**Motorised prosthetic hand, right, adult medium**

**Who and why**
- A chain of limb-fitting clinics lends powered hands to adults who have lost a hand below the elbow.
- Its workshops fit, service and repair the hands.
- Wearers want one hand for kitchen, garden and work, and don't want to take it off near water.

**What it must do**
- Take orders from two muscle signals. The wearer can also choose a grip on the hand itself.
- Power grip, bag-handle hook, fingertip pinch, key grip and pointing, changed without help from the other hand.
- Hold a grip with the power off.
- Press 12.5 N at each fingertip and 22 N at the thumb.
- Close the fingers within 1.2 s; bring the thumb across within 2 s.
- Open at least 100 mm from thumb tip to fingertips.
- Carry 20 kg on four bent fingers, forearm hanging or level.
- Wrist set by hand: all the way round, at least 20° toward the palm and 10° back. It stays there under grip forces.

**Limits**
- 700 g at most.
- Palm 90 mm wide at most; 210 mm at most from socket end to middle fingertip.
- IP67; -10 to 45 °C.
- A knocked finger gives way and recovers.

**Fits to**
- A laminated forearm socket. The wrist's fixed half has room for 46 mm across and 14 mm deep, with a foot of 55 mm.
- A 7.4 V battery in the socket, with short peaks of 5 A.

**Service**
- Worn fingertips change without opening the hand.
- One faulty finger can be replaced alone.

**Volume and maker**
- 200 a year.
- The maker is a small medical-device firm with machining, sheet-metal, printing, moulding and electronics benches. Outside suppliers do castings, forgings, gears, springs, heat treatment and coatings.

# The design

## What the hand has to resist

- **Fingertip:** 12.5 N. If one drive bends both finger joints, the tip moves as if on a lever of up to 103 mm, so the knuckle needs 12.5 × 0.103 = 1.29 N m.
- **Thumb:** 22 N at 70 mm = 1.54 N m.
- **Bag handle:** 196 N over four fingers is 49 N each. At the far end of a 36 mm first segment that is 1.76 N m, more than gripping asks.
- **Level forearm:** 196 N about 100 mm beyond the wrist hinge = 20 N m.
- **Twist at the wrist:** 22 N sideways on a swung-out thumb, 109 mm from the wrist's axis = 2.4 N m.

The largest loads are held, not moved. The motors are sized for gripping, and the gearing does the holding.

## Where six motors go

| Question | Option | At the brief's limits | Verdict |
|---|---|---|---|
| Finger drive | One motor for all | 4 × 1.29 = 5.2 N m | Index can't point while the rest close |
| | Motor in each finger | Drive is 61 mm long, segment 36 mm | Doesn't fit |
| | Four motors in the palm | 14 mm tubes at about 19 mm pitch | Chosen |
| Holding | Cords | 1.76 N m on a pulley of 9 mm radius = 196 N in each cord | Stretch and wear in wet grit |
| | Bevel gears and brakes | Six brakes to power and seal | More parts, and current to manage |
| | Worm gears | Hold without power, but need a no-back clutch against creep | Chosen |
| Thumb rotation | Set by hand | No motor | Needs the other hand |
| | Powered | One more drive | Chosen |

The thumb is 79 mm long, so its flexion drive fits inside it. The rotation drive lies across the palm below the finger drives.

## One worm drive, used six times

A single-start worm of module 0.5 turns a 30-tooth wheel. Its lead angle is 4.8°, so it holds while friction stays above about 0.08. All six drives share worm, wheel, axle and clutch, 1,200 of each a year.

| Axis | Needs | Motor and gears give at peak |
|---|---|---|
| Knuckle | 1.29 N m | 5.45 mN m × 780 × 0.8 × 0.45 = 1.53 N m |
| Thumb flexion | 1.54 N m | 3.6 mN m × 1,500 × 0.73 × 0.45 = 1.77 N m |
| Thumb rotation | 22 N sideways at 90 mm = 2.0 N m | 1.77 N m, so 19.7 N |

At peak the finger's worm is pushed with 1.53 N m / 7.53 mm = 203 N. Plain ball bearings of 3 × 7 mm bear far less than that endwise, so a thrust bearing good for 590 N takes the push.

A clutch sits between wheel and axle. Two ramps with 41° flanks are pressed into the wheel by disc springs. I estimate that it holds 2.3 N m against a grip's load and slips by 2.9; the other way it holds 1.9. The 2.3 N m lies above the motors' peak and an evenly shared bag handle; the 1.9 is too near the thumb motors' 1.77 to count on. A knocked finger should slip instead of breaking. At 2.9 N m the worm's push is 385 N, still inside the bearing's limit.

## Fingers without wires

A steel link from the knuckle housing to the outer segment bends the middle joint by about 98° over the knuckle's 90°, and the little finger's by about 118°. The fingers then hold no motor, wire or seal and can run wet. Silicone tips stretch over a nylon core, and a rib keys them. A 1.8 mm hole lets the workshop hook a worn fingertip off.

## Carrying 20 kg past a rubber seal

Each finger and its drive is one unit, set in a rubber knuckle block. The 13.2 mm sockets squeeze the 14 mm tubes, which keeps water out and lets a finger give sideways. Rubber can't carry the bag, so a bead on each tube hangs under a forked aluminium shelf, which passes the load to the chassis.

The tube's weakest section is its neck, 8.6 mm outside and 7 mm inside. The bag puts 49 N × 46.5 mm = 2.3 N m on it, or 65 MPa, against a yield of about 275 MPa for 6061-T6. But the neck meets the tube in a sharp corner, which needs a radius, and fatigue there has to be worked out.

## A wrist that locks

Buttons on both sides move one rod, which carries two 2.5 mm pins into two of five holes. These lock the hand at 25° toward the palm, straight, or 15° back. At 13 mm radius, 20 N m puts 770 N on each pin, or 157 MPa in shear. The pins together push about 1.45 kN on the hinge bush beside them, so that bush is bronze.

The plug-in coupling turns against eight sprung balls in 24 flutes. At 13 N each on 51° flanks they give about 2.5 N m before friction, against 2.4 needed. Rubber cushions allow 5° of side tilt.

## Making 200 a year

There are seventeen nylon shapes, most needed 200 times. Moulds for all of them don't suit that volume, so they are sintered from powder. That allows hollow, organic forms, but bearing and seal seats must be milled and the watertight walls sealed. The shaped soft pieces need smooth, repeatable lips, so they do get moulds.

| Pieces | Material | Process |
|---|---|---|
| Palm shells, finger segments, gear cases, thumb | PA12 | Sintered powder; seats and pin holes machined |
| Chassis, clamp, wrist bracket, rocker, thumb carrier | Aluminium 7075-T6 | Milled, anodised |
| Drive tubes, plugs | Aluminium 6061-T6 | Turned, anodised |
| Worm, axle | Stainless 420 | Turned; worm and axle ramps hardened |
| Wheel | 16MnCr5 | Hobbed, case-hardened |
| Finger links | Stainless 420 | Laser-cut, reamed, hardened |
| Knuckle block, grips | EPDM | Pressed |
| Tips, keypad, lead seals | Silicone | Pressed |
| Thumb boot, wrist gaiter | Neoprene | Pressed |
| Socket ring | Stainless 420 | Turned, hardened |

The boot must lengthen by 29 mm on one side as the thumb swings. Five ribs give 9 mm and three deep folds 24 mm.

Bought: 12 mm gearmotors with encoders, bearings, lip seals, O-rings, disc springs, ball plungers, pins, screws and the four-pole wrist connector.

## Eight leads

Each motor has a six-wire lead, sealed where it leaves its tube and plugged into the main board. The thumb's lead is tied to the carrier, with slack inside the boot. The wrist cable has two signal wires and six for each supply pole, so it stays flexible past the hinge. A short lead serves the three-button keypad.

## Building and opening it

1. Build and close each drive, then add its finger.
2. Screw thumb and chassis to the wrist bracket, then fit the wrist.
3. Push the fingers into the block and slide it on to the chassis.
4. Fit clamp and main board, and plug in the leads.
5. Close the shells on foam gaskets, then add boot, gaiter and coupling.

To change a finger, the workshop removes the back, unplugs the leads, takes off the clamp with the main board and draws the finger out. The sealant must then be renewed.

## Against the brief

- **Muscle signals, grip choice on the hand:** met in the hardware; two electrode inputs and three keys. The control program is not part of this design.
- **Grips without the other hand:** met; six separate drives. Pinch alignment to be tested.
- **Holds without power:** missed; the friction margin is thin, especially under shaking. A load can drop if a worm creeps, so each drive needs a spring no-back clutch between gearhead and worm; the length it adds and the torque it takes have to be worked out, above all in the thumb.
- **Fingertip force:** met by calculation, 1.53 / 0.103 = 15 N, with 45% efficiency in worm and seals.
- **Thumb force:** to be tested; 1.77 / 0.07 = 25 N, less what it takes to flex the boot. Missed sideways, where the rotation drive gives 1.77 / 0.09 = 19.7 N. That drive needs a stronger motor, for 2.0 N m plus what the boot takes; its length and current have to be worked out. Its clutch, at 1.9 N m one way, must hold more too.
- **Closing:** met for the fingers; 90° at 98°/s = 0.92 s. The thumb's 85° at 50°/s = 1.7 s, to be tested with the boot on.
- **Opening:** met, about 150 mm tip to tip.
- **20 kg:** missed with an uneven load, to be tested with an even one. The clutch has 2.3 N m against 1.76 with the load shared evenly; two fingers alone would slip. If one slips, the other three need 196 / 3 × 0.036 = 2.35 N m each and the bag can drop, so the clutches need stiffer disc springs; what that asks of teeth and bearings, and whether a knocked finger still gives way in time, has to be worked out. The level forearm isn't shown yet: the hollow hinge stubs, tilt pins and latches need their sums before release.
- **Wrist angles:** met; 25° and 15°, and all round in 15° steps. Holding against twist to be tested; 2.5 N m leaves little over 2.4, and if it slips the plungers need stiffer springs.
- **Mass:** met as drawn, 620 g of 700.
- **Size:** met; palm 81 mm wide, about 84 mm over the thumb's boot, and 189 mm long.
- **IP67 and temperature:** to be tested. Sealant seams and boot folds are the weak places.
- **Knocks:** to be tested. The clutch's two ramps seat again only at half turns, so the control program needs a way to wind the wheel back under a slipped finger.
- **Socket room:** met; the ring is 46 mm across, 14 mm deep and 55 mm at its foot. The hand fits only this ring.
- **Supply:** met; a power grip takes 4 × 1 + 0.67 + 0.1 = 4.8 A. All six motors stalled together would take 5.4 A, so the control program must cap them at 4.7 A in all, which makes 4.8 A with the electronics.
- **Service:** met. Replacing a finger costs a resealing.

Tooth wear is open too. Such a small wheel runs at high contact pressure, estimated at 1.5 GPa at rated torque and 2.3 GPa at peak; case-hardened teeth last at up to about 1.5. A larger or throated wheel must be designed, and its life tested.

The model that follows doesn't yet have the no-back clutches, the stiffer clutch springs, the stronger thumb motor, the larger or throated wheels or the radius at the tubes' necks. With them in, mass, size, fingertip force, closing and supply must be worked out again. No hand should go to a wearer before all five are in and tested.

design.py (build123d, millimetres) builds the pieces and their assembly, and ends with product, the parts list, where each made piece names the folder of its shop programs. Its other words: bodies: what moves as one, the first standing still; joins: how the copies of a body hold; joints: a tree, each at 0 in the pose drawn; stops: copies that meet at the end of a range; loops: pins that close a linkage; couples: gears, screws, belts and cables; followers: pushed along until they touch; springs: their two ends; order: each copy with the way it comes from, and how far; show: about six seconds of the product at work; stands: false if it is held, hung or bolted down; mounted: what a wall, door or bench holds; slings: cloth or cord fast to two bodies; bends: pressed aside as the other moves; part_of: the larger machine; carries: the load of its use; yearly: how many are made in a year; spec: the ratings, loads, sizes and flows of such a product; drives: what moves each axis; tools: tool points with their payload; harnesses: wires and cables with their ends, holds and runs, cut to length. Part 1 of 3:

FILE: design.py
"""Waterproof myoelectric right hand: six worm drives, four-bar fingers, a swinging thumb and a locking wrist.

z runs from the wrist to the fingers, x out of the palm, y toward the thumb.
"""
import math
from functools import cache

from build123d import *


ADD, CUT, KEEP = Mode.ADD, Mode.SUBTRACT, Mode.INTERSECT
FAR = 70  # past every face of the hand

# ---------------------------------------------------------------- axes
# knuckle centre, splay, angle as drawn, angle when open, size
FINGERS = {
    "index": ((7.5, 22.5, 130.5), 0, 31.5, 5, "long"),
    "middle": ((6, 3.3, 130.5), 0, 34.5, 5, "long"),
    "ring": ((6.5, -15.7, 127.5), 5, 36.5, 5, "long"),
    "little": ((9, -34, 119.5), 8, 37, 12, "short"),
}
LONG, KNUCKLE_TRAVEL = ["index", "middle", "ring"], 90
FIRST = {"long": 36, "short": 32}  # knuckle to middle joint
OUTER = {"long": 38.5, "short": 32}  # middle joint to tip
LINK = {"long": 33.2, "short": 28.4}  # eye to eye
CRANK = {"long": (10, 22), "short": (9, 37)}  # link pin on the outer segment: radius, angle
ANCHOR, ANCHOR_DEEP = (11.5, 15), 4.1  # link pin on the knuckle housing
SPREAD = {"index": [-4, 0], "middle": [-1.2, 0], "ring": [0, 1.2], "little": [0, 4]}
SPREAD_AT = {"index": -7, "middle": 0, "ring": 0, "little": 7}  # where a drive rocks on the clamp's shelf
SWIVEL_AT, SWIVEL_SET = (1, 20, 53.5), 18  # thumb rotation axis and the bearing of its drive
THUMB_AXIS = (20.5, 10.5)  # flexion axis on the carrier
THUMB_SWING, THUMB_RISE = 5, 30
FLEX_AT, FLEXION, EXTENSION = (-6, 39), 25, 15
TILT_Z, TILT = 27, 5

# ---------------------------------------------------------------- worm drive: axle along y, motor toward -z
MODULE, TEETH, PRESSURE, BACKLASH = 0.5, 30, 20, 0.06
WORM_PITCH_D, WORM_HALF, WORM_END, WORM_TIP = 6, 3.5, -15, 6.8
HELIX = math.degrees(math.asin(MODULE / WORM_PITCH_D))
LEAD = math.pi * MODULE / math.cos(math.radians(HELIX))
WORM_D, WORM_ROOT = WORM_PITCH_D + 2 * MODULE, WORM_PITCH_D - 2.5 * MODULE
WHEEL_PITCH_D = TEETH * LEAD / math.pi
WHEEL_D, WHEEL_Z, CENTRES = WHEEL_PITCH_D + 2 * MODULE, (-1.2, 2.8), 10.55
JOURNAL, SHOULDER_D, THRUST_SHOULDER = 3, 4, 4.6
BEARING_D, BEARING_W, BEARING_Z = 7, 2, (4.3, -10.7)  # 683 ball bearings, whose outer rings float
THRUST_D, THRUST_W, THRUST_Z = 8, 3.5, -5.1  # F3-8M thrust ball bearing
THRUST_SEAT, THRUST_PAD, END_PLAY = THRUST_Z - THRUST_W, (5.5, 1), 0.05
TANG, TANG_DEEP = 1, 1.8  # the gearhead's tongue in the worm's slot
AXLE_D, AXLE_SEAT, AXLE_PITCH, AXLE_HEX, AXLE_FLANGE = 6, 7, 0.5, 4, 12.2
AXLE_HALF, AXLE_BODY, SPRING_Z, FLANGE_Z, THREAD_END = 7.2, 5.4, -3.9, 3.3, -3.2
GLAND_D, GLAND_Y, NUT_PINS = (11, 12.7), (4.3, 5.55), (4.5, 1, 1.1)  # gland of an 11 x 1 O-ring at each end of the axle
RUN, TIGHT = 0.04, 0.02  # running clearance and press fit in metal
SNUG, SQUEEZE = 0.01, 0.05  # a ball bearing's seat, and a polymer bush's oversize
CLUTCH_D, CLUTCH_RECESS, RAMP_W, RAMP_H, RAMP_ANGLE, RAMP_ROOT = 11.4, 9, 1.7, 0.4, 41, 3.6
RAMP_SLOPE, RAMP_Z = math.tan(math.radians(RAMP_ANGLE)), WHEEL_Z[1] - RAMP_H
RAMP_FOOT = RAMP_W / 2 + (FLANGE_Z - RAMP_Z) * RAMP_SLOPE
NOTCH_L, NOTCH_DEEP = 11.6, 0.55  # deeper than the ramps go, so that they seat on their flanks without play
NOTCH_W = RAMP_W - 2 * (NOTCH_DEEP - RAMP_H) * RAMP_SLOPE
BUSH_D, BUSHES = 7, {"axle": (1.5, SQUEEZE), "wrist": (4, 0.03)}  # length, oversize
CAP_D, CAP_T, CAP_SPIGOT = 11, 0.6, 5
LOBE_AT, LOBE_R, LOBE_ROOT_R, LOBE_FIT = 4.2, 1, 1.3, 0.03  # six lobes under the cap
CAP_SEAT, CAP_DISH, CAP_PINS = 8.5, (7, 0.15), 4.3
CAP_FACE, CAP_BOSS = CAP_SEAT + CAP_T, CAP_SEAT + CAP_T - AXLE_HALF
TUBE_D, TUBE_BORE, NECK_D, COLLAR_D, COLLAR_FLATS = 14, 12.1, 8.6, 13, (9.6, 10)
TUBE_NOSE, NECK_Z, TUBE_TOP, BULKHEAD_Z, MOTOR_Z = -7.7, -9.7, -13, -15, -16.3
SOCKET_D, SHELF_Z, SHELF_PLAY = 13.2, (-25, -27.5), 0.2  # the rubber socket, and the clamp's shelf under it
WAIST_D, WAIST_Z, TUBE_BEAD = 13.2, (SHELF_Z[0] + 1.2, SHELF_Z[1] - SHELF_PLAY), (15.2, 0.8, 2)  # bead: diameter, land, length
SOCKET_LIP, POST_ROOM = (12, 1.5, 2.3), 0.5  # the little socket's lip: bore, land, length; room for the rubber beside a post
MOTOR_D, MOTOR_PILOT, MOTOR_SCREWS, ENCODER = 12, (4, 1), [(0, -4.5), (0, 4.5)], (9, 3)
MOUNT_HEX, MOUNT_L, MOUNT_NOTCH = 6, 2, (3.05, 3.2, 0.55)  # the notch for a screw's head: start, width, depth
MOTOR_L = {"finger": 35.5, "thumb": 25.5}
SEAL_D, SEAL_W, SEAL_Z = 7, 2, -12.8
PLUG_L, PLUG_CUP, PLUG_FLOOR, PLUG_FLANGE, PLUG_GROOVE, LEAD_HOLE = 4.6, 9.2, 1.5, 0.8, (10.5, 0.9, 2.2), 3.2
TUBE_END = {kind: MOTOR_Z - length + ENCODER[1] - PLUG_L - 0.1 for kind, length in MOTOR_L.items()}
HOUSING_R, HOUSING_HALF, HUMP_R, HUMP_HALF, THUMB_R = 10.5, 7, 16.4, 6, 9.8
KNUCKLE_SCREWS, SCREW_SEAT, DIMPLE = [(-4.2, 12.3), (-2.6, -10.5)], -4.3, (-13, 2.5)
DOWEL_HOLES, NECK_PLAY = {1: 1.97, -1: 2.02}, 0.03  # tight in the housing, a slip fit in the cover
SCREW_PLAY, THUMB_DOWEL, SWIVEL_DOWEL = (0.3, 0.6, 0.7), (-1, -10.6), (-17.1, -6)
THUMB_SCREWS = [(-6.3, 8.3), (1.4, -26), (-11.5, -61)]
SWIVEL_BOLTS, BOLT_SEAT = [(-1.5, -12), (-18.3, -10.5)], -6.7

# ---------------------------------------------------------------- fingers
FORK_HALF, CHEEK_R, EYE_R, TONGUE_HALF = 9, 10, 6.2, 4.75
PIVOT_D, PIVOT_HEAD, PIVOT_HEAD_T, PIVOT_HALF, PIVOT_BUSH = 3, 6.5, 0.7, 6.8, (4.5, 3)
PIVOT_SOCKET, PIVOT_THREAD, PIVOT_DISH = (1.5, 1.6), 4.6, (4, 0.2)
LINK_T, LINK_W, LINK_EYE, PIN_D = 3.04, 2.6, 4.2, 2
LINK_SLOT, LINK_BORES = 1.75, (2.1, 2.2)  # on the dowel, and on the spring pin
GRIP_T, TIP_T, RIB_DEEP = 0.8, 1.5, 0.4
TIP_SEAM = (8.3, 0.75)  # height on the middle line, slope
TIP_HOLE = (1.8, 14.2)  # at the foot of the pad, where a worn tip is hooked off: diameter, height
# share of the length, back, palm side, half width, fullness
FIRST_ROWS = [(-0.4, -11.5, 11.5, 9, 5), (0, -11.3, 11.3, 9, 5), (0.4, -9, 9.3, 8.7, 4), (0.7, -7.9, 8.3, 8, 3.6),
              (1, -7.1, 7.3, 7.4, 3.6), (1.25, -6.8, 6.8, 7.2, 3.6)]
TIP_ROWS = [(-0.25, -7, 7, 7.3, 3.2), (0.1, -7.1, 6.1, 7.3, 3), (0.35, -7.3, 5.1, 7, 2.6), (0.6, -6.6, 4.7, 6.6, 2.4),
            (0.8, -5.5, 3.5, 6, 2.3), (0.92, -4.5, 2, 4.9, 2.2), (0.98, -3.1, 0.4, 2.9, 2), (1, -1.9, -0.9, 0.9, 2)]
# along the motor from the flexion axis, back, pad side, half width, fullness
THUMB_ROWS = [(9, -7.5, 13, 8.2, 2.3), (16, -8.4, 15, 9.3, 2.3), (25, -8.9, 16.6, 12.2, 2.2), (33, -8.8, 15.3, 11.9, 2.2),
              (39, -9, 13.5, 11.2, 2.3), (45, -9.3, 11.2, 10.1, 2.3), (52, -9.9, 7.7, 9.2, 2.3), (57, -9.9, 6, 8.6, 2.3),
              (63, -8.1, 6.5, 8.2, 2.3), (70, -5.9, 5.4, 7.4, 2.3), (75, -4.9, 3.6, 5.9, 2.2), (78, -3.8, 1, 3.4, 2),
              (79, -2.2, -1.1, 0.9, 2)]
THUMB_SEAM = (53.7, -0.28)  # place on the motor's axis, slope
THUMB_WIREWAY = [(44, -2.2), (51, -2.2, 1), (51, 5, 3), (48, 8.3, 4), (43.5, 9.9, 4), (13, 9.9), (13, 5), (44, 5)]

# ---------------------------------------------------------------- palm
# z, back, palm, little side, thumb side, widest line, fullness of the four quarters from palm-thumb onward
PALM_ROWS = [
    (27, -23.3, 23.3, -23.3, 23.3, 0, 2, 2, 2, 2), (30, -23.7, 23.7, -23.8, 23.8, 0, 2, 2, 2, 2),
    (36, -25.5, 26, -26, 28.7, -1, 3.4, 2.2, 2.2, 2), (44, -24.5, 25, -29, 32.5, -2, 3.2, 2.5, 2.1, 2.1),
    (52, -24, 22.5, -33, 34, -2, 2.7, 2.7, 2.4, 2.3), (62, -23.7, 20, -36.5, 35, -1, 2.7, 2.9, 2.4, 2.5),
    (75, -23, 17.5, -40.5, 36.5, 0, 2.9, 3.2, 2.2, 2.8), (88, -22.5, 15, -43, 37, 0, 3, 3.3, 2.2, 3),
    (100, -22, 13, -44, 36.5, 0, 3.1, 3.3, 2.1, 3.2), (110, -20.5, 12, -43.4, 35, 0, 3.5, 3.2, 2.1, 3.4),
    (121, -17, 11.5, -42.5, 33.5, 0, 4.2, 3.2, 2.1, 3.6), (133, -11.5, 11, -42, 32, 0, 4.2, 3.6, 2.4, 3.6)]
WALL, PLATE_T, PLATE_PROUD, RECESS, GAITER_T, BOOT_T, BEAD_PROUD = 2.6, 1.3, 0.4, 1.35, 1.5, 1.2, 0.6
SEAM_AT, SEAM_LEAN, SEAM_GAP, GASKET_T = (-3.4, 52), 8.5, 1.2, 2  # the plane between the two housings, and the closed-cell foam in it
KNUCKLE_LINE = [(-FAR, 99), (-39, 100.5, 20), (-21, 109.3, 30), (-2, 111, 60), (FAR, 111)]
WRIST_EDGE, LEDGE, WINDOW_BACK = 46, 2, -10
WINDOW = [(-FAR, 10), (FAR, 10), (FAR, 81), (-1.5, 79, 6.5), (4.5, 53, 10), (-5, WRIST_EDGE, 10), (-FAR, WRIST_EDGE)]
BUTTON_BAY = [(-14, 10), (2.5, 10), (2.5, 49, 3), (-14, 49, 3)]
BOOT_SIDE = [(FAR, 39.4), (FAR, 90), (WINDOW_BACK, 90), (WINDOW_BACK, 49), (2.5, 49, 3), (2.5, 39.4, 3)]
BOOT_FROM_Y = 2
PLATE = [(-FAR, 53), (-30, 52.3, 20), (-16, 47.7, 12), (-6.5, 49, 7), (0, 57, 8), (-9.3, 73, 9), (-7.5, 84, 7),
         (33, 85, 4), (33, 110.3, 4), (-2, 110.3, 60), (-21, 108.6, 30), (-39, 99.8, 20), (-FAR, 98.3)]
PLATE_GROOVES = [
    [(-38, 95.5), (-40, 92, 2), (-36.5, 88.6, 2), (-25, 95.6, 20), (-6, 98.3, 60), (28.8, 97, 4), (28.8, 106, 4), (16, 106.3)],
    [(22, 88.8), (28.8, 88.8, 1.2), (28.8, 91.4, 1.2), (20.2, 91.5)],
    [(14, 91.6), (-8, 92.4, 60), (-26, 88.6, 25), (-38.6, 80, 4), (-37.3, 72, 3), (-22, 80.3, 25), (-12.5, 81.8)],
    [(-17, 75.1), (-27, 71.6, 25), (-34.6, 66, 4), (-31, 58, 4), (-19.5, 63.8, 25), (-10, 66)]]
GROOVE_W, PLATE_BORDER, BOSS_D, BOSS_FLOOR = 0.6, 2.6, 5.7, 2.1
PLATE_SCREWS = [(-18.5, 105), (2.5, 106.5), (17, 90), (-14, 74.5), (-14.7, 55.6)]
FACEPLATE = [(-FAR, 52), (14, 52, 8), (27, 84, 10), (FAR, 85), (FAR, 109.8), (-2, 109.8, 60), (-21, 108.1, 30),
             (-39, 99.2, 20), (-FAR, 97.8)]
HOOKS = [(-16.3, -20, 56, -1), (-18.4, 10, 56, -1), (-12.1, -30.5, 98.2, 1), (-14.4, 25, 98, 1)]  # catch face, y, z, way
HOOK_W = 5.5
BACK_SCREWS = [(-12, 105), (4, 106.8), (-7.3, 55)]
KEYPAD_AT, KEYPAD, KEY_PITCH, KEYPAD_X = (-2.5, 81), (16, 32, 6.5), 9.6, (-23.5, -19.1, -18.1)
LAMPS = [(y, z) for y in (-5.3, 5.3) for z in (-4.8, 4.8)]
KEY_BOARD, KEY_BOARD_T, KEY_PADS, INSERT = (27.4, 45, 12), 1, (6, -18), (2.6, 1.8)
KEY_SCREWS = [(0, -19.9), (0, 19.9), *((y, z) for y in (-11.6, 11.6) for z in (-7.5, 7.5))]  # all round the keypad's rim

# ---------------------------------------------------------------- boot and sleeve
BOOT_AT, BOOT_RISE, BOOT_L, BOOT_R, BOOT_ROOT = (22.5, 7.3), 24.3, 33, (16.1, 12.8), -4
BOOT_RIBS, CUFF_L = (0, 5.5, 11.5, 18, 24.5), 3.5
CUFF_BEAD, CUFF_TAB, CUFF_TAB_AT = 1.2, (7, 3, 1.3), 29.8
FOLD_T, FOLD_GAP, FOLD_PROUD = 0.9, 1, 1.6  # wall of a fold, the gap between its walls, and the height of the boot's hollow ribs
BOOT_CREASES, CREASE_AT, CREASE_R = BOOT_RIBS[:3], 10.8, 32  # deep folds on the palm's side, which open as the thumb swings out
GAITER_FOLD, GAITER_FOLD_Z = (20.5, 33, 1.5), 36  # half axes and centre of the trough that opens as the wrist bends
CELL, CELL_WALL, CELL_DEEP = 5.2, 0.6, 0.3  # honeycomb: row pitch, ridge, depth
GAITER_RIB = (10, FAR + 4, 37.2, 39.1, 0.9)
PLEATS = 15
SLEEVE_ROWS = [(0, 28.8, 33.8), (5, 28.8, 33.8), (11, 28.8, 33.5), (16, 28.6, 32.8), (19.3, 27.5, 30.8), (20.8, 25.7, 27.4)]  # z, trough, crest
LINING_ROWS = [(0, 27.6, 32.6), (5, 27.6, 32.6), (11, 27.6, 32.3), (16, 27.2, 31), (19.3, 24.9, 26.4), (20.8, 24.3, 25.5)]
LINING_LAND = 1.7  # degrees on either side of a crease

# ---------------------------------------------------------------- frame and wrist
CHASSIS_X, FOOT_X, CHASSIS_STEP = (5, 8), (10, 15), (61.3, 65)
FLOOR_Z, FOOT_Z = (44, 46.5), 48.3
SPINE_X, SPINE, TOE_X, TOE = 3.5, (-28, 14, 45, 94), 18, (-10.5, 3, 44, 55)
BLOCK_POST = (3.2, 4.4, 1.2)
STAY_Y, STAY_Z, STAY_X, STAY_R, STAY_T, STAY_W = (-19.1, 10.5), 81, (-11.75, 6.2, 8.4), 7.2, 0.3, 5
EAR_X, EAR_Y, EAR_Z = 6, -30, (67, 74)  # the stop for the tail of the little finger's drive
CHASSIS = [(-18, FOOT_Z), (-2.5, FOOT_Z), (-2.5, 57, 4), (1, 61), (1, 68.2, 4), (STAY_Y[1], 77, 2), (STAY_Y[1], 87, 3.3), (20, 87, 3),
           (20, 101), (18.5, 110.2, 2), (-8, 110.1, 4), (-20, 108.3, 4), (-25.4, 106, 2), (-25.4, 99, 3), (STAY_Y[0], 86, 6),
           (STAY_Y[0], EAR_Z[1], 3.3), (EAR_Y, EAR_Z[1], 2), (EAR_Y, EAR_Z[0], 2), (-18, EAR_Z[0], 3.3)]
FOOT_SCREWS, FOOT_THREAD = [(12.5, -11.7), (15.3, -5.4)], 7.8
STRUT_X, STRUT_Y, STRUT_Z, STRUT_SCREW = (-16.1, -10.3), (-5.6, 0.6), (64.3, 68), (-13.4, -2.5)  # the chassis's second foot
FOOT_PAD = [(9.4, -19), (21, -19), (21, -1.3), (3.7, -1.3)]
CLAMP_X, CLAMP_T, SHELF_X, RISER_X, PRONG = -13.3, 2.3, 0.5, -10.4, 8.9
CLAMP_SCREWS = [(-22.7, 104.1), (12.9, 107.75)]
CLAMP = [(-26.2, 97.7, 1), (-8.3, 97.7, 2.5), (-6.6, 95.4, 2), (-2.4, 95.4, 2), (-2.2, 101, 2.5), (8.5, 101, 2.5), (10.9, 96.5, 2), (15.9, 96.5, 2),
         (18.5, 102, 2.5), (25, 102, 1), (25, 107, 2), (17, 110.4, 4), (-8, 110.2, 4), (-20, 108, 4), (-26.2, 105.8, 2)]
SHELF_STEP, SHELF_FILLET = -8, 2.5
SHELF_PLAN = [(-18.7, -18.6), (-11, -33.5), (-4.7, -39.6), (SHELF_X, -39.6), (SHELF_X, 32), (-9, 32), (-18.9, 17)]  # clears the back housing
BLOCK_WEB = [(-27, 104.5), (-22.7, 104.5), (-22.7, 101.5), (22, 105), (22, 113), (-27, 113)]
BOARD_T, BOARD_SCREWS, PILLAR_AT, PILLAR_D = 1, [(-4.8, 97.6), (13.4, 99)], (-2.5, 71), 4
BOARD = [(-25, 68.3, 1), (25, 68.3, 1), (25, 75.3, 1), (20, 75.3, 1), (20, 101.8, 2), (-2, 101.8, 1), (-4, 100, 1), (-8.5, 100, 1), (-8.5, 97.5, 1),
         (-20, 97.5, 1), (-20, 75.3, 1), (-25, 75.3, 1)]
# reference, y, z and the way that the mouth faces
SOCKETS = {"wrist": ("J1", 9.4, 71.6, 0), "index": ("J2", 16.7, 81.2, -90), "middle": ("J3", 5.2, 71.6, 0), "ring": ("J4", -10.2, 71.6, 0),
           "little": ("J5", -16.7, 81.2, 90), "thumb": ("J6", 16.7, 91.2, -90), "swivel": ("J7", -20.1, 71.6, 0), "keys": ("J8", -16.7, 91.2, 90)}
FLOOR = [(-17, -14, 4), (5, -14, 4), (9, -18, 2), (15.8, -18, 3), (19.3, -9, 4), (19.3, -1.5, 1), (3.5, -1.5, 3), (3.5, 4.6, 2.5), (6.2, 5.2),
         (6.2, 9.8), (-2, 10.6), (-10, 10.6, 3.3), (-10, 16, 2), (-17, 16, 3)]
POST = [(-18, -10, 1), (-10.8, -10, 1), (-10.8, 0.5, 1), (-18, 0.5, 1)]  # carries the strut and the back housing's screw
POST_TOP, POST_STEP = CHASSIS_STEP[0], 57.8
ROD_FLAT, BASE_SCREW_Z, SPRING, SPRING_HEIGHT = 1.5, 12.3, (4, 0.45), 12
LUG_Y, LUG = (5.2, 9.3), (-10.6, -0.5, 33.8, FLOOR_Z[0])
LOCK_LUG = [(-10.6, FLOOR_Z[0]), (-10.6, 34.4, 3), (-5.4, 23.4, 1.5), (3.7, 24.3, 11), (8.2, 31.1, 6), (8.2, FLOOR_Z[0])]
LOCK_R, LOCK_ANGLE, LOCK_PIN_D, LOCK_TRAVEL, ROD_D, ROD_Y = 13, 162, 2.5, 3.2, 4, (-23, 26.5)
LOCK_ANGLES = (LOCK_ANGLE, LOCK_ANGLE - FLEXION - EXTENSION)  # two pins, which share one of the rocker's five holes
YOKE_R, YOKE_T, DETENT_GROOVE = 4.5, 2 * LUG_Y[0] - LOCK_TRAVEL, (1.2, 0.5)
ROCKER_X, ROCKER_Y, ROCKER_Z = (13.7, 16.8), (9.5, 13), 23.65
STUB_FLANGE = (8, 1)
BUTTON, BUTTON_L, BUTTON_SEAT, BEZEL_Y = (8.6, 10.6), 14, 4, (-29.6, 33)
STEM_D, STEM_L, GROMMET, GROMMET_Y = 6.4, 7, (5.9, 9.4, 3), (-22.6, 29.3)  # the gaiter's seal on a button's stem: bore, outside, length
BASE_D, BASE_Z, BASE_HOLE, BASE_LUG, LUG_ROOM = 42.6, (18.5, 22.5), 12, (17, 20.5, 4, 31), 1
CUSHION_D, CUSHION_T, CUSHION_Z, CUSHIONS = 6, 4, 20, [(7.5, 11.3), (7.5, -11.3)]
LATCH_ROOM, CABLE_AT, CABLE_RISE, CLIP_SCREW, CLIP_T = 21, (6.5, 0, 25), 41, (8.6, 4.7), 1.5
BASE_SCREWS = [(x, y) for x in (-13.4, 13.4) for y in (-7.6, 7.6)]
COLLAR_OD, COLLAR_Z, COLLAR_LIP, CUFF_D, CUFF_Z = 48, (17.5, 29.5), 40, 45.2, 27
# Prosthetic quick-disconnect wrist: a 40 mm plug in a 46 mm lamination ring, with a coaxial connector.
COUPLING_D, COUPLING_Z, RING_D, RING_TOP, RING_FLOOR, RING_FLANGE, RING_MOUTH, RING_CORNER = 40, 2.4, 46, 14, 2, (55, 1.5), 0.9, 0.8
RING_GROOVE, RING_KEYS = (44, 4, 8), (8, 25.2, 2.5)  # the laminate keys into a groove and into holes in the flange: count, radius, size
SEAL_GROOVE, SEAL_LEVELS, LATCH_GROOVE = (14.4, 2), (4.2, 8.6), (43, 9.5, 12)  # grooves for two 12 x 1.5 O-rings
FLUTES, FLUTE_D, FLUTE_R, FLUTE_FOOT = 24, 3.175, 19, 3.5
PLUNGER, PLUNGER_OUT, PLUNGER_Z, PLUNGERS = (4, 11, 3), 0.8, 6.2, (0, 60, 90, 120, 180, 240, 270, 300)
PLUNGER_TIP = FLUTE_R + FLUTE_D / 2
PLUNGER_SEAT = PLUNGER_TIP - PLUNGER_OUT - PLUNGER[1]
COAX_D, COAX_FLANGE, COAX_Z = 12, (14, 1.5), 6.6
LATCH_T, LATCH_FLOOR, LATCH_BACK, LATCH_TRAVEL, SPRING_SEAT = 4.76, 9.8, 15, 1.4, 8
LATCH = [(LATCH_BACK, 9.85), (19.7, 9.85), (21, 11.1), (21, 11.7), (19.7, 11.7), (19.7, 14.4), (25.5, 14.4, 1),
         (25.5, 17.3, 1), (17.6, 17.3), (17.6, 20.5, 0.5), (LATCH_BACK, 20.5, 0.5)]
CARRIER_JAW, CARRIER_THROAT, CARRIER_CORNER, CARRIER_EYE, CARRIER_HEEL = 10, 7.5, 2.5, 6.8, 9


# ================================================================ sketches and features
def polar(radius, angle, origin=(0, 0)):
    """A point in a side view, its angle measured from z toward x."""
    return origin[0] + radius * math.sin(math.radians(angle)), origin[1] + radius * math.cos(math.radians(angle))


def path(points, closed=True):
    """Lines through (u, v) or (u, v, corner radius)."""
    spots, corners = [Vector(*p[:2]) for p in points], []
    for k, (point, here) in enumerate(zip(points, spots)):
        if len(point) < 3:
            corners.append((here, None, here))
            continue
        back, on = (spots[k - 1] - here).normalized(), (spots[(k + 1) % len(spots)] - here).normalized()
        half = math.radians(back.get_angle(on)) / 2
        reach, sag = point[2] / math.tan(half), point[2] / math.sin(half) - point[2]
        corners.append((here + back * reach, here + (back + on).normalized() * sag, here + on * reach))
    edges = []
    for k, (start, middle, end) in enumerate(corners):
        if middle is not None:
            edges.append(Edge.make_three_point_arc(start, middle, end))
        following = corners[(k + 1) % len(corners)][0]
        if (closed or k < len(corners) - 1) and (following - end).length > 1e-6:
            edges.append(Edge.make_line(end, following))
    return Wire(edges)


def filled(wire):
    face = Face(wire)
    return face if face.normal_at().Z > 0 else -face


def outline(points):
    return filled(path(points))


def grown(face, by):
    return filled(face.outer_wire().offset_2d(by)) if by else face


def disc(d, at=(0, 0)):
    return Pos(*at) * Face(Wire.make_circle(d / 2))


def oblong(u0, u1, v0, v1, radius=0):
    return outline([(u, v, radius) if radius else (u, v) for u, v in ((u0, v0), (u1, v0), (u1, v1), (u0, v1))])


def tablet(w, h, radius=0, at=(0, 0)):
    return oblong(at[0] - w / 2, at[0] + w / 2, at[1] - h / 2, at[1] + h / 2, radius)


def hexagon(flats, radius=0, at=(0, 0)):
    corners = [polar(flats / math.sqrt(3), 90 - 60 * k, at) for k in range(6)]
    return outline([(*p, radius) if radius else p for p in corners])


def lobes(grow=0.0, at=(0, 0)):
    """The six-lobed drive of a knuckle cap."""
    reach = LOBE_R + LOBE_ROOT_R
    hollow, edges = LOBE_AT * math.cos(math.pi / 6) + math.sqrt(reach ** 2 - LOBE_AT ** 2 / 4), []

    def flank(lobe, gap):
        centre = Vector(*polar(LOBE_AT, lobe, at))
        return centre + (Vector(*polar(hollow, gap, at)) - centre) * ((LOBE_R + grow) / reach)

    for a in range(30, 390, 60):
        edges += [Edge.make_three_point_arc(flank(a, a - 30), polar(LOBE_AT + LOBE_R + grow, a, at), flank(a, a + 30)),
                  Edge.make_three_point_arc(flank(a, a + 30), polar(hollow - LOBE_ROOT_R + grow, a + 30, at), flank(a + 60, a + 30))]
    return filled(Wire(edges))


def wrap(circles):
    """The taut outline round circles (u, v, radius), given anticlockwise."""
    normals = []
    for a, b in zip(circles, circles[1:] + circles[:1]):
        normals.append(math.atan2(b[1] - a[1], b[0] - a[0]) - math.acos((a[2] - b[2]) / math.dist(a[:2], b[:2])))

    def rim(c, t):
        return Vector(c[0] + c[2] * math.cos(t), c[1] + c[2] * math.sin(t))

    edges = []
    for k, circle in enumerate(circles):
        start, end = normals[k - 1], normals[k]
        edges.append(Edge.make_three_point_arc(rim(circle, start), rim(circle, start + (end - start) % math.tau / 2), rim(circle, end)))
        edges.append(Edge.make_line(rim(circle, end), rim(circles[(k + 1) % len(circles)], end)))
    return filled(Wire(edges))


def pad(sketch, plane, start, end, mode=ADD):
    """Extrudes a sketch, or a list of them, between two heights over a plane."""
    faces = [plane.offset(start) * f for s in (sketch if isinstance(sketch, list) else [sketch]) for f in s.faces()]
    return extrude(faces, end - start, dir=plane.z_dir, mode=mode)


def along_x(sketch, start, end, mode=ADD):
    return pad(sketch, Plane.YZ, start, end, mode)


def along_y(sketch, start, end, mode=ADD):
    return pad(sketch, Plane.XZ, -end, -start, mode)


def along_z(sketch, start, end, mode=ADD):
    return pad(sketch, Plane.XY, start, end, mode)


def both_sides(sketch, start, end, mode=ADD):
    along_y(sketch, start, end, mode)
    along_y(sketch, -end, -start, mode)


def turned(profile, mode=ADD, at=Location()):
    """Revolves (diameter, z) or (diameter, z, corner radius) about z."""
    face = Plane.XZ * outline([(d / 2, *rest) for d, *rest in profile])
    return revolve(at * face, Axis.Z.located(at), mode=mode)


def section(z, x0, x1, y0, y1, widest, *fullness):
    """A closed curve at height z; fullness 2 is an ellipse and 6 nearly square, for each quarter."""
    points = []
    for k in (*range(11, 32), *range(11)):
        c, s, n = math.cos(k * math.tau / 32), math.sin(k * math.tau / 32), fullness[k // 8]
        r = (abs(c) ** n + abs(s) ** n) ** (-1 / n)
        points.append((widest + r * c * (x1 - widest if c > 0 else widest - x0), (y0 + y1 + r * s * (y1 - y0)) / 2, z))
    return Wire([Edge.make_spline(points, periodic=True, parameters=list(range(33)))])


def even(rows, count):
    """Rows at even steps, on curves that pass through the given ones and never overshoot them."""
    steps = [math.hypot(b[0] - a[0], max(abs(v - u) for u, v in zip(a[1:5], b[1:5]))) for a, b in zip(rows, rows[1:])]
    rates = [[(v - u) / h for u, v in zip(a, b)] for a, b, h in zip(rows, rows[1:], steps)]
    slopes = [rates[0], *([2 * p * q / (p + q) if p * q > 0 else 0 for p, q in zip(a, b)] for a, b in zip(rates, rates[1:])), rates[-1]]
    out = []
    for i in range(count):
        s, k = i * sum(steps) / (count - 1), 0
        while k < len(steps) - 1 and s > steps[k]:
            s, k = s - steps[k], k + 1
        t, h = s / steps[k], steps[k]
        out.append([(1 + 2 * t) * (1 - t) ** 2 * a + t * (1 - t) ** 2 * h * p + t * t * (3 - 2 * t) * b + t * t * (t - 1) * h * q
                    for a, b, p, q in zip(rows[k], rows[k + 1], slopes[k], slopes[k + 1])])
    return out


def lofted(rows, inset=0.0, count=16):
    """A smooth solid through rows, or the one that lies inset under its skin."""
    rows = [(z, x0 + inset, x1 - inset, y0 + inset, y1 - inset, *rest) for z, x0, x1, y0, y1, *rest in even(rows, count)]
    return Solid.make_loft([section(*r) for r in rows if r[2] - r[1] > 0.9 + max(inset, 0)])


def digit(rows, inset, count=16):
    return lofted([(z, x0, x1, -half, half, (x0 + x1) / 2, n, n, n, n) for z, x0, x1, half, n in rows], inset, count)


@cache
def skin(inset=0.0):
    return lofted(PALM_ROWS, inset, 28)


@cache
def first_skin(size, inset=0.0):
    return digit([(share * FIRST[size], *rest) for share, *rest in FIRST_ROWS], inset, 9)


@cache
def tip_skin(size, inset=0.0):
    return digit([(share * OUTER[size], *rest) for share, *rest in TIP_ROWS], inset, 28)


@cache
def thumb_skin(inset=0.0):
    return digit([(-s, t0 - CENTRES, t1 - CENTRES, *rest) for s, t0, t1, *rest in THUMB_ROWS], inset, 36)


def largest(part):
    solids = part.solids()
    return solids[0] if len(solids) == 1 else max(solids, key=lambda s: s.volume)


# ================================================================ fingers
def beyond_tip_seam():
    height, slope = TIP_SEAM
    return outline([(-12, height - 12 * slope), (12, height + 12 * slope), (12, FAR), (-12, FAR)])


def grip_patch(size):
    length = FIRST[size]
    return outline([(-6.3, 13.6), (1, 15.4, 12), (13, 9.5), (13, length - 12.5), (6, length - 12.5, 8), (-6.3, length - 5.8)])


def hump_side(grow=0.0):
    """Side view of the knuckle housing's hump over the worm, and of its neck."""
    crown = wrap([(0, 0, HOUSING_R - 0.5), (*polar(*ANCHOR), 3.2), (*polar(HUMP_R - 6.05, -18), 6)])
    back = disc(2 * HUMP_R) & outline([(0, 0), polar(30, -18), (-30, 30), (-30, 0)])
    return grown((crown + back + oblong(-HUMP_R, 0, TUBE_TOP, 0)).face(), grow)


@cache
def first_segment(size):
    length, opened = FIRST[size], min(f[3] for f in FINGERS.values())
    with BuildPart() as recess:
        along_y(grip_patch(size), -12, 12)
        add(first_skin(size, GRIP_T), mode=CUT)
    with BuildPart() as part:
        add(first_skin(size))
        side = wrap([(0, 0, CHEEK_R), (5.3, length - 10, 3.5), (0, length, EYE_R), (-5.9, length - 0.5, 1.5)])
        along_y(side, -12, 12, KEEP)
        add(recess.part, mode=CUT)
        # the fork, and the room that the housing's hump sweeps
        along_y(disc(2 * HOUSING_R + 0.6), -AXLE_HALF, AXLE_HALF, CUT)
        along_y([hump_side(0.35).rotate(Axis.Z, opened + turn) for turn in (0, 10)], -HUMP_HALF - 0.25, HUMP_HALF + 0.25, CUT)
        # the link's channel and the window for the outer segment
        along_y(outline([(-9, 5), (6.3, 5), (6.3, length - 14), (7.6, length - 11), (7.6, length), (-5.5, length), (-5.5, 18.5), (-9, 13.5)]),
                -LINK_SLOT - 0.2, LINK_SLOT + 0.2, CUT)
        gap = TONGUE_HALF + 0.25
        along_x(oblong(-gap, gap, length - 11.5, length + 15, 1.6), -3.5, 15, CUT)
        along_y([disc(2 * EYE_R + 0.6, (0, length)), oblong(-12, 0, length - 1.6, length + 12)], -gap, gap, CUT)
        # seats of the knuckle caps and the pivot
        along_y([lobes(-LOBE_FIT), disc(PIVOT_D + 0.1, (0, length))], -12, 12, CUT)
        both_sides(disc(CAP_D + 0.8), CAP_SEAT, 12, CUT)
        both_sides(disc(PIVOT_HEAD + 0.4, (0, length)), PIVOT_HALF, 12, CUT)
    return largest(part.part)


def grip_groove(size, z, side):
    """One of the slanting grooves on a grip's flank."""
    flank = max(first_skin(size).faces(), key=lambda f: f.area)
    points = [max((p for p, _ in flank.find_intersection_points(Axis((x, 0, z + 0.38 * x), (0, 1, 0)))), key=lambda p: side * p.Y)
              + Vector(0, side * lift, 0) for x, lift in ((-6.9, 0.3), (-5.5, 0.15), (-3, 0.12), (0, 0.12), (3, 0.12), (5.5, 0.2), (7.4, 1))]
    line = Edge.make_spline(points)
    return Solid.sweep(Face(Wire.make_circle(0.5, Plane(line @ 0, z_dir=line % 0))), Wire([line]))


@cache
def finger_grip(size):
    with BuildPart() as part:
        add(first_skin(size))
        along_y(grip_patch(size), -12, 12, KEEP)
        add([grip_groove(size, 15.6 + 1.8 * k, side) for side in (-1, 1) for k in range(int((FIRST[size] - 20) / 1.8))], mode=CUT)
        add(first_skin(size, GRIP_T), mode=CUT)
    return largest(part.part)


def link_room(size):
    return wrap([(*polar(*CRANK[size]), LINK_EYE / 2 + 0.4), (1.5, -8, 1), (14, -8, 1), (14, 8, 1)])


@cache
def tip_core(size):
    with BuildPart() as core:
        add(tip_skin(size, TIP_T))
        along_y(disc(3, (-5.7, 0.45 * OUTER[size])), -9, 9, CUT)  # keys the tip
    return core.part


@cache
def outer_segment(size):
    pin = polar(*CRANK[size])
    with BuildPart() as core:
        add(tip_core(size))
        along_y(beyond_tip_seam(), -9, 9, KEEP)
    with BuildPart() as part:
        along_y(wrap([(0, 0, EYE_R), (*pin, 2.5), (3, 14, 1.5), (-3.5, 12, 1.5)]), -TONGUE_HALF, TONGUE_HALF)
        along_y(beyond_tip_seam(), -9, 9, CUT)
        add(core.part)
        along_y(link_room(size), -LINK_SLOT, LINK_SLOT, CUT)
        along_y([disc(PIVOT_BUSH[0]), disc(PIN_D, pin)], -9, 9, CUT)
    return largest(part.part)


def whorl(centre, count, way=1):
    """The grooves of a pad: ovals round a point near the tip."""
    def oval(r):
        return Pos(0, centre) * Face(Wire([Edge.make_ellipse(r, 0.62 * r)])).rotate(Axis.Z, 90 * way)

    return [oval(r + 0.9) - oval(r) for r in (3 + 2.2 * k for k in range(count))]


@cache
def fingertip(size):
    length = OUTER[size]
    with BuildPart() as ribs:
        along_x(whorl(length - 1, int((length - 15) / 2.2)), -3, 10)
        pad_side = outline([(12, 13.5), (1.8, 13.5, 4), (1.2, length - 12, 20), (-2, length - 2.2), (12, length - 2.2)])
        along_y(pad_side, -9, 9, KEEP)
        along_y(filled(path([(5, 12.6), (1, 12.9, 3.5), (0.3, length - 12, 20), (-2.7, length - 3)], False).offset_2d(0.22)), -9, 9)
        add(tip_skin(size, RIB_DEEP), mode=CUT)
    with BuildPart() as part:
        add(tip_skin(size))
        add(ribs.part, mode=CUT)
        add(tip_core(size), mode=CUT)
        along_x(disc(TIP_HOLE[0], (0, TIP_HOLE[1])), 0, 10, CUT)
        along_y(beyond_tip_seam(), -9, 9, KEEP)
        along_y(link_room(size), -LINK_SLOT, LINK_SLOT, CUT)
    return largest(part.part)


def link_side(size):
    """The link arches over the knuckle housing, then bows toward the palm."""
    length = LINK[size]
    bar = filled(path([(0, 0), (4, 1, 8), (length - 9, -1, 25), (length, 0)], False).offset_2d(LINK_W / 2))
    return (bar + disc(LINK_EYE) + disc(LINK_EYE, (length, 0))).face()


def finger_link(size):
    with BuildPart() as part:
        along_z(link_side(size), 0, LINK_T)
        along_z([disc(d, (x, 0)) for d, x in zip(LINK_BORES, (0, LINK[size]))], 0, LINK_T, CUT)
    return part.part


def make_first_segment():
    return first_segment("long")


def make_little_first_segment():
    return first_segment("short")


def make_finger_grip():
    return finger_grip("long")


def make_little_finger_grip():
    return finger_grip("short")


def make_outer_segment():
    return outer_segment("long")


def make_little_outer_segment():
    return outer_segment("short")


def make_fingertip():
    return fingertip("long")


def make_little_fingertip():
    return fingertip("short")


def make_finger_link():
    return finger_link("long")


def make_little_finger_link():
    return finger_link("short")


def make_middle_pivot():
    shank, end = PIVOT_D - RUN, -2 * PIVOT_HALF
    with BuildPart() as part:
        turned([(0, end), (shank - 0.4, end), (shank, end + 0.2), (shank, 0), (PIVOT_HEAD, 0), (PIVOT_HEAD, PIVOT_HEAD_T - 0.2),
                (PIVOT_HEAD - 0.4, PIVOT_HEAD_T), (0, PIVOT_HEAD_T)])
        along_z(disc(PIVOT_DISH[0]), PIVOT_HEAD_T - PIVOT_DISH[1], PIVOT_HEAD_T, CUT)
        along_z(hexagon(PIVOT_SOCKET[0]), PIVOT_HEAD_T - PIVOT_SOCKET[1], PIVOT_HEAD_T, CUT)
        along_z(disc(PIVOT_SOCKET[0]), -PIVOT_SOCKET[1], 0, CUT)
        along_z(disc(2), end, end + PIVOT_THREAD, CUT)
        along_z(disc(1.6), end, end + PIVOT_THREAD + 1.2, CUT)
    return part.part


# ================================================================ gear housings
def gear_room():
    """Cuts the seats of wheel, clutch, seals, bushes, worm, bearings and the drive tube's neck."""
    gland, (lip, wall) = GLAND_D[1], GLAND_Y
    steps = [(WHEEL_D + 0.6, WHEEL_Z[1] + 0.4), (14.7, WHEEL_Z[1] + 0.4), (14.7, lip - 0.3), (gland + 0.6, lip - 0.3), (gland, lip), (gland, wall),
             (BUSH_D, wall), (BUSH_D, HOUSING_HALF + 1), (0, HOUSING_HALF + 1)]
    turned([*((d, -y) for d, y in steps[::-1]), *steps], CUT, Rot(-90, 0, 0))
    end, seat, room, race = WORM_TIP + END_PLAY + THRUST_PAD[1], BEARING_Z[0], WORM_D + 0.6, THRUST_D + 0.6
    run_out = seat + BEARING_W + 1.2
    turned([(0, run_out), (BEARING_D + SNUG, run_out, 1.2), (BEARING_D + SNUG, seat), (room, seat - 0.2), (room, THRUST_Z + 0.4), (race, THRUST_Z + 0.4),
            (race, TUBE_NOSE), (NECK_D + TIGHT, TUBE_NOSE), (NECK_D + TIGHT, TUBE_TOP - 3), (0, TUBE_TOP - 3)], CUT, Pos(-CENTRES, 0, 0))
    along_z(disc(THRUST_PAD[0] + 0.1, (-CENTRES, 0)), seat, end, CUT)
    along_z(grown(tablet(*COLLAR_FLATS, 0.4, (-CENTRES, 0)), 0.05), NECK_Z - NECK_PLAY, TUBE_NOSE, CUT)


def housing_half(whole, side, screws, pin):
    """One half of a gear housing: the screws pass the half at -y, the farthest with the most play, and bite in the half at +y.

    The drive tube's neck and a dowel set the halves to each other. They are packed with grease and closed on sealant.
    """
    with BuildPart() as part:
        add(whole)
        along_y(tablet(200, 200), *sorted((0, side * FAR)), KEEP)
        if side < 0:
            along_y([disc(1.6 + play, p) for p, play in zip(screws, SCREW_PLAY)], -15, 15, CUT)
            along_y([disc(3 + play, p) for p, play in zip(screws, SCREW_PLAY)], -15, SCREW_SEAT, CUT)
        else:
            along_y([disc(1.25, p) for p in screws], -15, 15, CUT)
        for d, deep in ((DOWEL_HOLES[side], ANCHOR_DEEP), (PIN_D - 0.2, ANCHOR_DEEP + 0.6)):
            along_y(disc(d, pin), *sorted((0, side * deep)), CUT)
    return largest(part.part)


def side_edges(part, half):
    return [e for e in part.edges() if abs(e.bounding_box().min.Y) > half - 0.01 and e.bounding_box().size.Y < 0.01]


@cache
def knuckle_housing():
    with BuildPart() as drum:
        along_y(disc(2 * HOUSING_R), -HOUSING_HALF, HOUSING_HALF)
        fillet(side_edges(drum, HOUSING_HALF), 0.8)
    with BuildPart() as part:
        along_y(hump_side(), -HUMP_HALF, HUMP_HALF)
        with BuildPart(mode=CUT):
            turned([(2 * HUMP_R + 4, -9), (2 * HUMP_R + 4, 9), (2 * HUMP_R - 8, 9), (2 * HUMP_R - 8, HUMP_HALF + 0.2),
                    (2 * HUMP_R + 0.2, HUMP_HALF + 0.2, 2.6), (2 * HUMP_R + 0.2, -HUMP_HALF - 0.2, 2.6),
                    (2 * HUMP_R - 8, -HUMP_HALF - 0.2), (2 * HUMP_R - 8, -9)], at=Rot(-90, 0, 0))
            along_y(oblong(-30, 30, 0, 30), -9, 9, KEEP)
        add(drum.part)
        gear_room()
        track = outline([(0, 0), polar(30, ANCHOR[1] - 14), polar(30, 90)]) - disc(2 * ANCHOR[0] - LINK_EYE - 0.5)
        along_y(track, -LINK_SLOT, LINK_SLOT, CUT)
        along_y(disc(1.5, DIMPLE), -9, 1.3 - HUMP_HALF, CUT)
    return part.part


def make_knuckle_housing():
    return housing_half(knuckle_housing(), 1, KNUCKLE_SCREWS, polar(*ANCHOR))


def make_knuckle_cover():
    return housing_half(knuckle_housing(), -1, KNUCKLE_SCREWS, polar(*ANCHOR))


def gear_case(neck):
    """Side view of a thumb gear case."""
    return wrap([(0, 0, THUMB_R), (*THUMB_SCREWS[0], 2.6), (-13.2, 6.4, 2.4), *neck])


@cache
def swivel_housing():
    with BuildPart() as part:
        along_y(gear_case([(*SWIVEL_BOLTS[1], 2.4), (*SWIVEL_BOLTS[0], 2.2)]), -HOUSING_HALF, HOUSING_HALF)
        along_y(oblong(-CENTRES - 9, -CENTRES + 7.1, -30, TUBE_TOP), -9, 9, CUT)
        gear_room()
        along_y([disc(2.2, p) for p in SWIVEL_BOLTS], -9, 9, CUT)
        along_y([disc(5.4, p) for p in SWIVEL_BOLTS], -9, BOLT_SEAT, CUT)
    return part.part


def make_swivel_housing():
    return housing_half(swivel_housing(), 1, THUMB_SCREWS[:1], SWIVEL_DOWEL)


def make_swivel_cover():
    return housing_half(swivel_housing(), -1, THUMB_SCREWS[:1], SWIVEL_DOWEL)


# ================================================================ thumb
CARRIER = Pos(SWIVEL_AT) * Rot(0, 0, THUMB_SWING)
THUMB = CARRIER * Pos(THUMB_AXIS[0], 0, THUMB_AXIS[1]) * Rot(0, -90 - THUMB_RISE, 0)
SWIVEL = Pos(SWIVEL_AT) * Rot(0, 0, SWIVEL_SET) * Rot(-90, 0, 0)
BOOT = CARRIER * Pos(BOOT_AT[0], 0, BOOT_AT[1]) * Rot(0, 90 - BOOT_RISE, 0) * Rot(0, 0, 90)


def thumb_view(points):
    return outline([(t - CENTRES, -s, *radius) for s, t, *radius in points])


def beyond_thumb_seam():
    s, slope = THUMB_SEAM
    return thumb_view([(s - 20 * slope, -20), (s + 20 * slope, 20), (100, 20), (100, -20)])


def boot_radius(along):
    return BOOT_R[0] + (BOOT_R[1] - BOOT_R[0]) * along / BOOT_L


def boot_rib(z, inset):
    """The profile of one hollow rib: its outside, or at an inset its inside."""
    half, high = (FOLD_GAP / 2, FOLD_PROUD - FOLD_T) if inset else (FOLD_GAP / 2 + FOLD_T, FOLD_PROUD)
    crest = 2 * (boot_radius(z) + high)
    return [(2 * (boot_radius(z - half) - inset), z - half), (crest, z - half, half - 0.1), (crest, z + half, half - 0.1),
            (2 * (boot_radius(z + half) - inset), z + half)]


def boot_cone(inset, end=BOOT_L, mode=ADD, at=BOOT, ribs=()):
    """The boot's cone with its round root."""
    root = boot_radius(BOOT_ROOT) - inset
    back = BOOT_ROOT - root
    folds = [point for z in ribs for point in boot_rib(z, inset)]
    return turned([(0, back), (2 * (boot_radius(back) - inset), back, root - 0.6), *folds, (2 * (boot_radius(end) - inset), end), (0, end)], mode, at)


@cache
def thumb_core():
    with BuildPart() as core:
        add(thumb_skin(TIP_T))
        along_y(disc(3, (5.6 - CENTRES, -58)), -12, 12, CUT)  # keys the tip
    return core.part


@cache
def thumb_body():
    in_boot = THUMB.inverse() * BOOT
    with BuildPart() as seat:
        turned([(0, -10), (60, -10), (60, BOOT_L), (0, BOOT_L)], at=in_boot)
        boot_cone(BOOT_T + 0.4, BOOT_L - CUFF_L, CUT, in_boot)
        turned([(0, BOOT_L - CUFF_L), *((2 * (boot_radius(z) - BOOT_T), z) for z in (BOOT_L - CUFF_L, BOOT_L)), (0, BOOT_L)], CUT, in_boot)
    with BuildPart() as creases:
        along_y([thumb_view([(s + 1.5, 3.5), (s + 2.2, 3.5), (s + 0.9, 18), (s, 18)]) for s in (38.5, 42.5, 46.5)], -15, 15)
        add(thumb_skin(0.3), mode=CUT)
    with BuildPart() as under_tip:
        along_y(beyond_thumb_seam(), -15, 15)
        add(thumb_core(), mode=CUT)
    with BuildPart() as case:
        along_y(gear_case([(-14, -10, 2.4), (0, -9.8, 3)]), -HOUSING_HALF, HOUSING_HALF)
        fillet(side_edges(case, HOUSING_HALF), 2)
    with BuildPart() as part:
        add(thumb_skin())
        for room in (seat, creases, under_tip):
            add(room.part, mode=CUT)
        add(case.part)
        gear_room()
        along_z(disc(TUBE_D + 0.1, (-CENTRES, 0)), TUBE_END["thumb"] - PLUG_FLANGE - 0.2, TUBE_TOP, CUT)
        along_y(thumb_view(THUMB_WIREWAY), -2, 2, CUT)
        along_x(outline([(0.5, -24), (0.5, -14), (8, -8.9), (15, -8.9), (15, -13), (2, -24)]), 6.9 - CENTRES, 10.9 - CENTRES, CUT)
    return part.part


def make_thumb_body():
    return housing_half(thumb_body(), 1, THUMB_SCREWS, THUMB_DOWEL)


def make_thumb_cover():
    return housing_half(thumb_body(), -1, THUMB_SCREWS, THUMB_DOWEL)


def make_thumb_tip():
    end = THUMB_ROWS[-1][0]
    with BuildPart() as ribs:
        along_x(whorl(1 - end, 8, -1), -CENTRES - 2, 5)
        along_y(thumb_view([(58, 12), (58, 2, 3), (70, 1, 15), (end - 2.2, -1.2), (end - 2.2, 12)]), -12, 12, KEEP)
        add(thumb_skin(RIB_DEEP), mode=CUT)
    with BuildPart() as part:
        add(thumb_skin())
        add(ribs.part, mode=CUT)
        along_y(beyond_thumb_seam(), -15, 15, KEEP)
        add(thumb_core(), mode=CUT)
    return largest(part.part)


def carrier_side():
    arm = wrap([(CARRIER_HEEL, 3 - FORK_HALF, 3), (*THUMB_AXIS, CARRIER_EYE), (11, FORK_HALF - 3, 3)])
    jaws = oblong(-FORK_HALF, CARRIER_HEEL, -FORK_HALF, 0) + oblong(-FORK_HALF, 11, 0, FORK_HALF)
    return (arm + jaws - oblong(-20, CARRIER_JAW, -AXLE_HALF, AXLE_HALF, CARRIER_CORNER)).face()


def carrier_top():
    blank = disc(2 * FORK_HALF) + oblong(0, 30, -FORK_HALF, FORK_HALF)
    return (blank - oblong(CARRIER_THROAT, 40, -AXLE_HALF, AXLE_HALF, CARRIER_CORNER)).face()


def make_thumb_carrier():
    """Two forks at right angles: one on the rotation axle, one on the flexion axle."""
    with BuildPart() as part:
        along_y(carrier_side(), -FORK_HALF, FORK_HALF)
        along_z(carrier_top(), -30, 30, KEEP)
        along_y(lobes(LOBE_FIT, THUMB_AXIS), -12, 12, CUT)
        both_sides(disc(CAP_D + 0.2, THUMB_AXIS), CAP_SEAT, 12, CUT)
        along_z(lobes(LOBE_FIT), -12, 12, CUT)
        for start, end in ((CAP_SEAT, 12), (-12, -CAP_SEAT)):
            along_z(disc(CAP_D + 0.2), start, end, CUT)
    return part.part


# ================================================================ skin of the palm
SEAM = Plane((SEAM_AT[0], 0, SEAM_AT[1]), x_dir=(0, 1, 0), z_dir=Vector(1, 0, 0).rotate(Axis.Y, SEAM_LEAN))
DRIVES = {name: Pos(at) * Rot(splay, 0, 0) for name, (at, splay, *_) in FINGERS.items()}

def side_of_seam(side, gap, mode=KEEP):
    return pad(tablet(200, 300), SEAM, *sorted((side * gap, side * FAR)), mode)


def cell(pitch, inset=0.0):
    """One cell of the honeycomb, in a row of that pitch."""
    half, high = (pitch - CELL_WALL - inset) / 2, CELL / 1.5 - CELL_WALL * 0.58 - inset
    return outline([(0, -high), (half, -high / 2), (half, high / 2), (0, high), (-half, high / 2), (-half, -high / 2)])


def skin_cells(rows, around=26):
    """The planes and outlines of the honeycomb's cells on the skin of wrist and palm."""
    flank = max(skin().faces(), key=lambda f: f.area)
    for row in rows:
        z = COLLAR_Z[1] + 4.2 + CELL * row
        edges = [max((p for p, _ in flank.find_intersection_points(Axis((0, 0, z), out))), key=out.dot)
                 for out in (Vector(*polar(1, (k + row % 2 / 2) * 360 / around)) for k in range(around))]
        for a, b in zip(edges, edges[1:] + edges[:1]):
            normal = flank.normal_at((a + b) / 2)
            yield Plane((a + b) / 2, x_dir=Vector(0, 0, 1).cross(normal), z_dir=normal), cell((a - b).length)


def dimple(plane, sketch):
    return Solid.extrude(plane.offset(-1.7) * sketch, plane.z_dir * 3.5)


@cache
def soft_zone(grow=0.0):
    """Where the gaiter and the boot take the place of the housings."""
    with BuildPart() as zone:
        along_x(grown(outline(WINDOW), grow), WINDOW_BACK - grow, FAR)
        along_z(tablet(2 * FAR - 10, 2 * FAR - 10), 15, WRIST_EDGE + grow)
        along_y(grown(outline(BUTTON_BAY), grow), -50, 50)
    return zone.part


@cache
def boot_zone(grow=0.0):
    with BuildPart() as zone:
        along_x(grown(outline(WINDOW), grow), WINDOW_BACK - 2, FAR)
        along_y(grown(outline(BOOT_SIDE), grow), BOOT_FROM_Y - grow, FAR - 2, KEEP)
    return zone.part


def plate_zone(points, side, grow=0.0):
    with BuildPart() as zone:
        along_x(grown(outline(points), grow), -FAR, FAR)
        side_of_seam(side, SEAM_GAP / 2 + 1 - grow)
    return zone.part


@cache
def palm_shell():
    """The wall of both housings, with the ledge that carries boot and gaiter."""
    with BuildPart() as ledge:
        add(soft_zone())
        add(skin(GAITER_T), mode=CUT)
    with BuildPart() as part:
        add(skin())
        along_x(outline([(FAR, 35), (-FAR, 35), *KNUCKLE_LINE]), -FAR, FAR, KEEP)
        add(skin(WALL), mode=CUT)
        add(ledge.part, mode=CUT)
        add(soft_zone(-LEDGE), mode=CUT)
    return part.part


def housing_wall(points, side):
    with BuildPart() as recess:
        add(plate_zone(points, side, 0.15))
        add(skin(RECESS), mode=CUT)
    with BuildPart() as part:
        add(palm_shell())
        add(recess.part, mode=CUT)
        side_of_seam(side, SEAM_GAP / 2)
    return part.part


def chassis_face(z):
    return FOOT_X[1] if z < CHASSIS_STEP[1] else CHASSIS_X[1]


def make_palm_housing():
    with BuildPart() as bead:
        along_x(grown(outline(WINDOW), 1.9) - grown(outline(WINDOW), 0.3), 4.5, FAR)
        add(skin(-BEAD_PROUD), mode=KEEP)
        add(skin(0.5), mode=CUT)
    with BuildPart() as part:
        add(housing_wall(PLATE, 1))
        add(bead.part)
        along_x([disc(BOSS_D + 0.9, p) for p in PLATE_SCREWS], 0, FAR, CUT)
    return largest(part.part)


def make_palm_plate():
    with BuildPart() as grooves:
        add(plate_zone(PLATE, 1, -PLATE_BORDER + GROOVE_W))
        add(plate_zone(PLATE, 1, -PLATE_BORDER), mode=CUT)
        along_x([filled(path(line, False).offset_2d(GROOVE_W / 2)) for line in PLATE_GROOVES], 7, FAR - 1)
        add(skin(-0.05), mode=CUT)
    with BuildPart() as bosses:
        for y, z in PLATE_SCREWS:
            along_x(disc(BOSS_D, (y, z)), chassis_face(z), FAR)
        add(skin(0.5), mode=KEEP)
    with BuildPart() as part:
        add(skin(-PLATE_PROUD))
        add(plate_zone(PLATE, 1), mode=KEEP)
        add(skin(PLATE_T), mode=CUT)
        add(grooves.part, mode=CUT)
        add(bosses.part)
        along_x([disc(2.4, p) for p in PLATE_SCREWS], 0, FAR, CUT)
        for y, z in PLATE_SCREWS:
            along_x(disc(4.1, (y, z)), chassis_face(z) + BOSS_FLOOR, FAR, CUT)
    return largest(part.part)


def back_seat(z):
    """The face that a boss of the back housing stands on."""
    return POST[0][0] if z < POST_TOP else CLAMP_X - CLAMP_T


def back_screw_seat(z):
    return back_seat(z) - (1.2 if z < POST_TOP else 1.8)


def key_screws():
    return [(KEYPAD_AT[0] + y, KEYPAD_AT[1] + z) for y, z in KEY_SCREWS]


def make_back_housing():
    keypad, (_, seat, board) = tablet(*KEYPAD, KEYPAD_AT), KEYPAD_X
    with BuildPart() as bosses:
        for y, z in BACK_SCREWS:
            along_x(disc(6, (y, z)), -FAR, back_seat(z))
        along_x(tablet(KEY_BOARD[0] + 1.2, *KEY_BOARD[1:], KEYPAD_AT), -FAR, board)
        for x, y, z, _ in HOOKS:
            along_x(tablet(HOOK_W + 2.4, 4.2, 0.8, (y, z)), -FAR, x + 2.4)  # blind wells keep the water out
        add(skin(1.8), mode=KEEP)
    with BuildPart() as part:
        add(housing_wall(FACEPLATE, -1))
        add(bosses.part)
        for x, y, z, way in HOOKS:
            along_x(tablet(HOOK_W + 0.6, 1.6, 0, (y, z - way * 0.35)), -FAR, x + 1.5, CUT)
            along_x(tablet(HOOK_W + 0.6, 2.3, 0, (y, z)), x, x + 1.5, CUT)
        along_x(keypad, -FAR, 0, CUT)
        along_x(grown(keypad, 1.6), seat, 0, CUT)
        along_x([disc(INSERT[0], p) for p in key_screws()], board - INSERT[1], 0, CUT)
        along_x([disc(2.4, p) for p in BACK_SCREWS], -FAR, 0, CUT)
        for y, z in BACK_SCREWS:
            along_x(disc(4.1, (y, z)), -FAR, back_screw_seat(z), CUT)
    return largest(part.part)
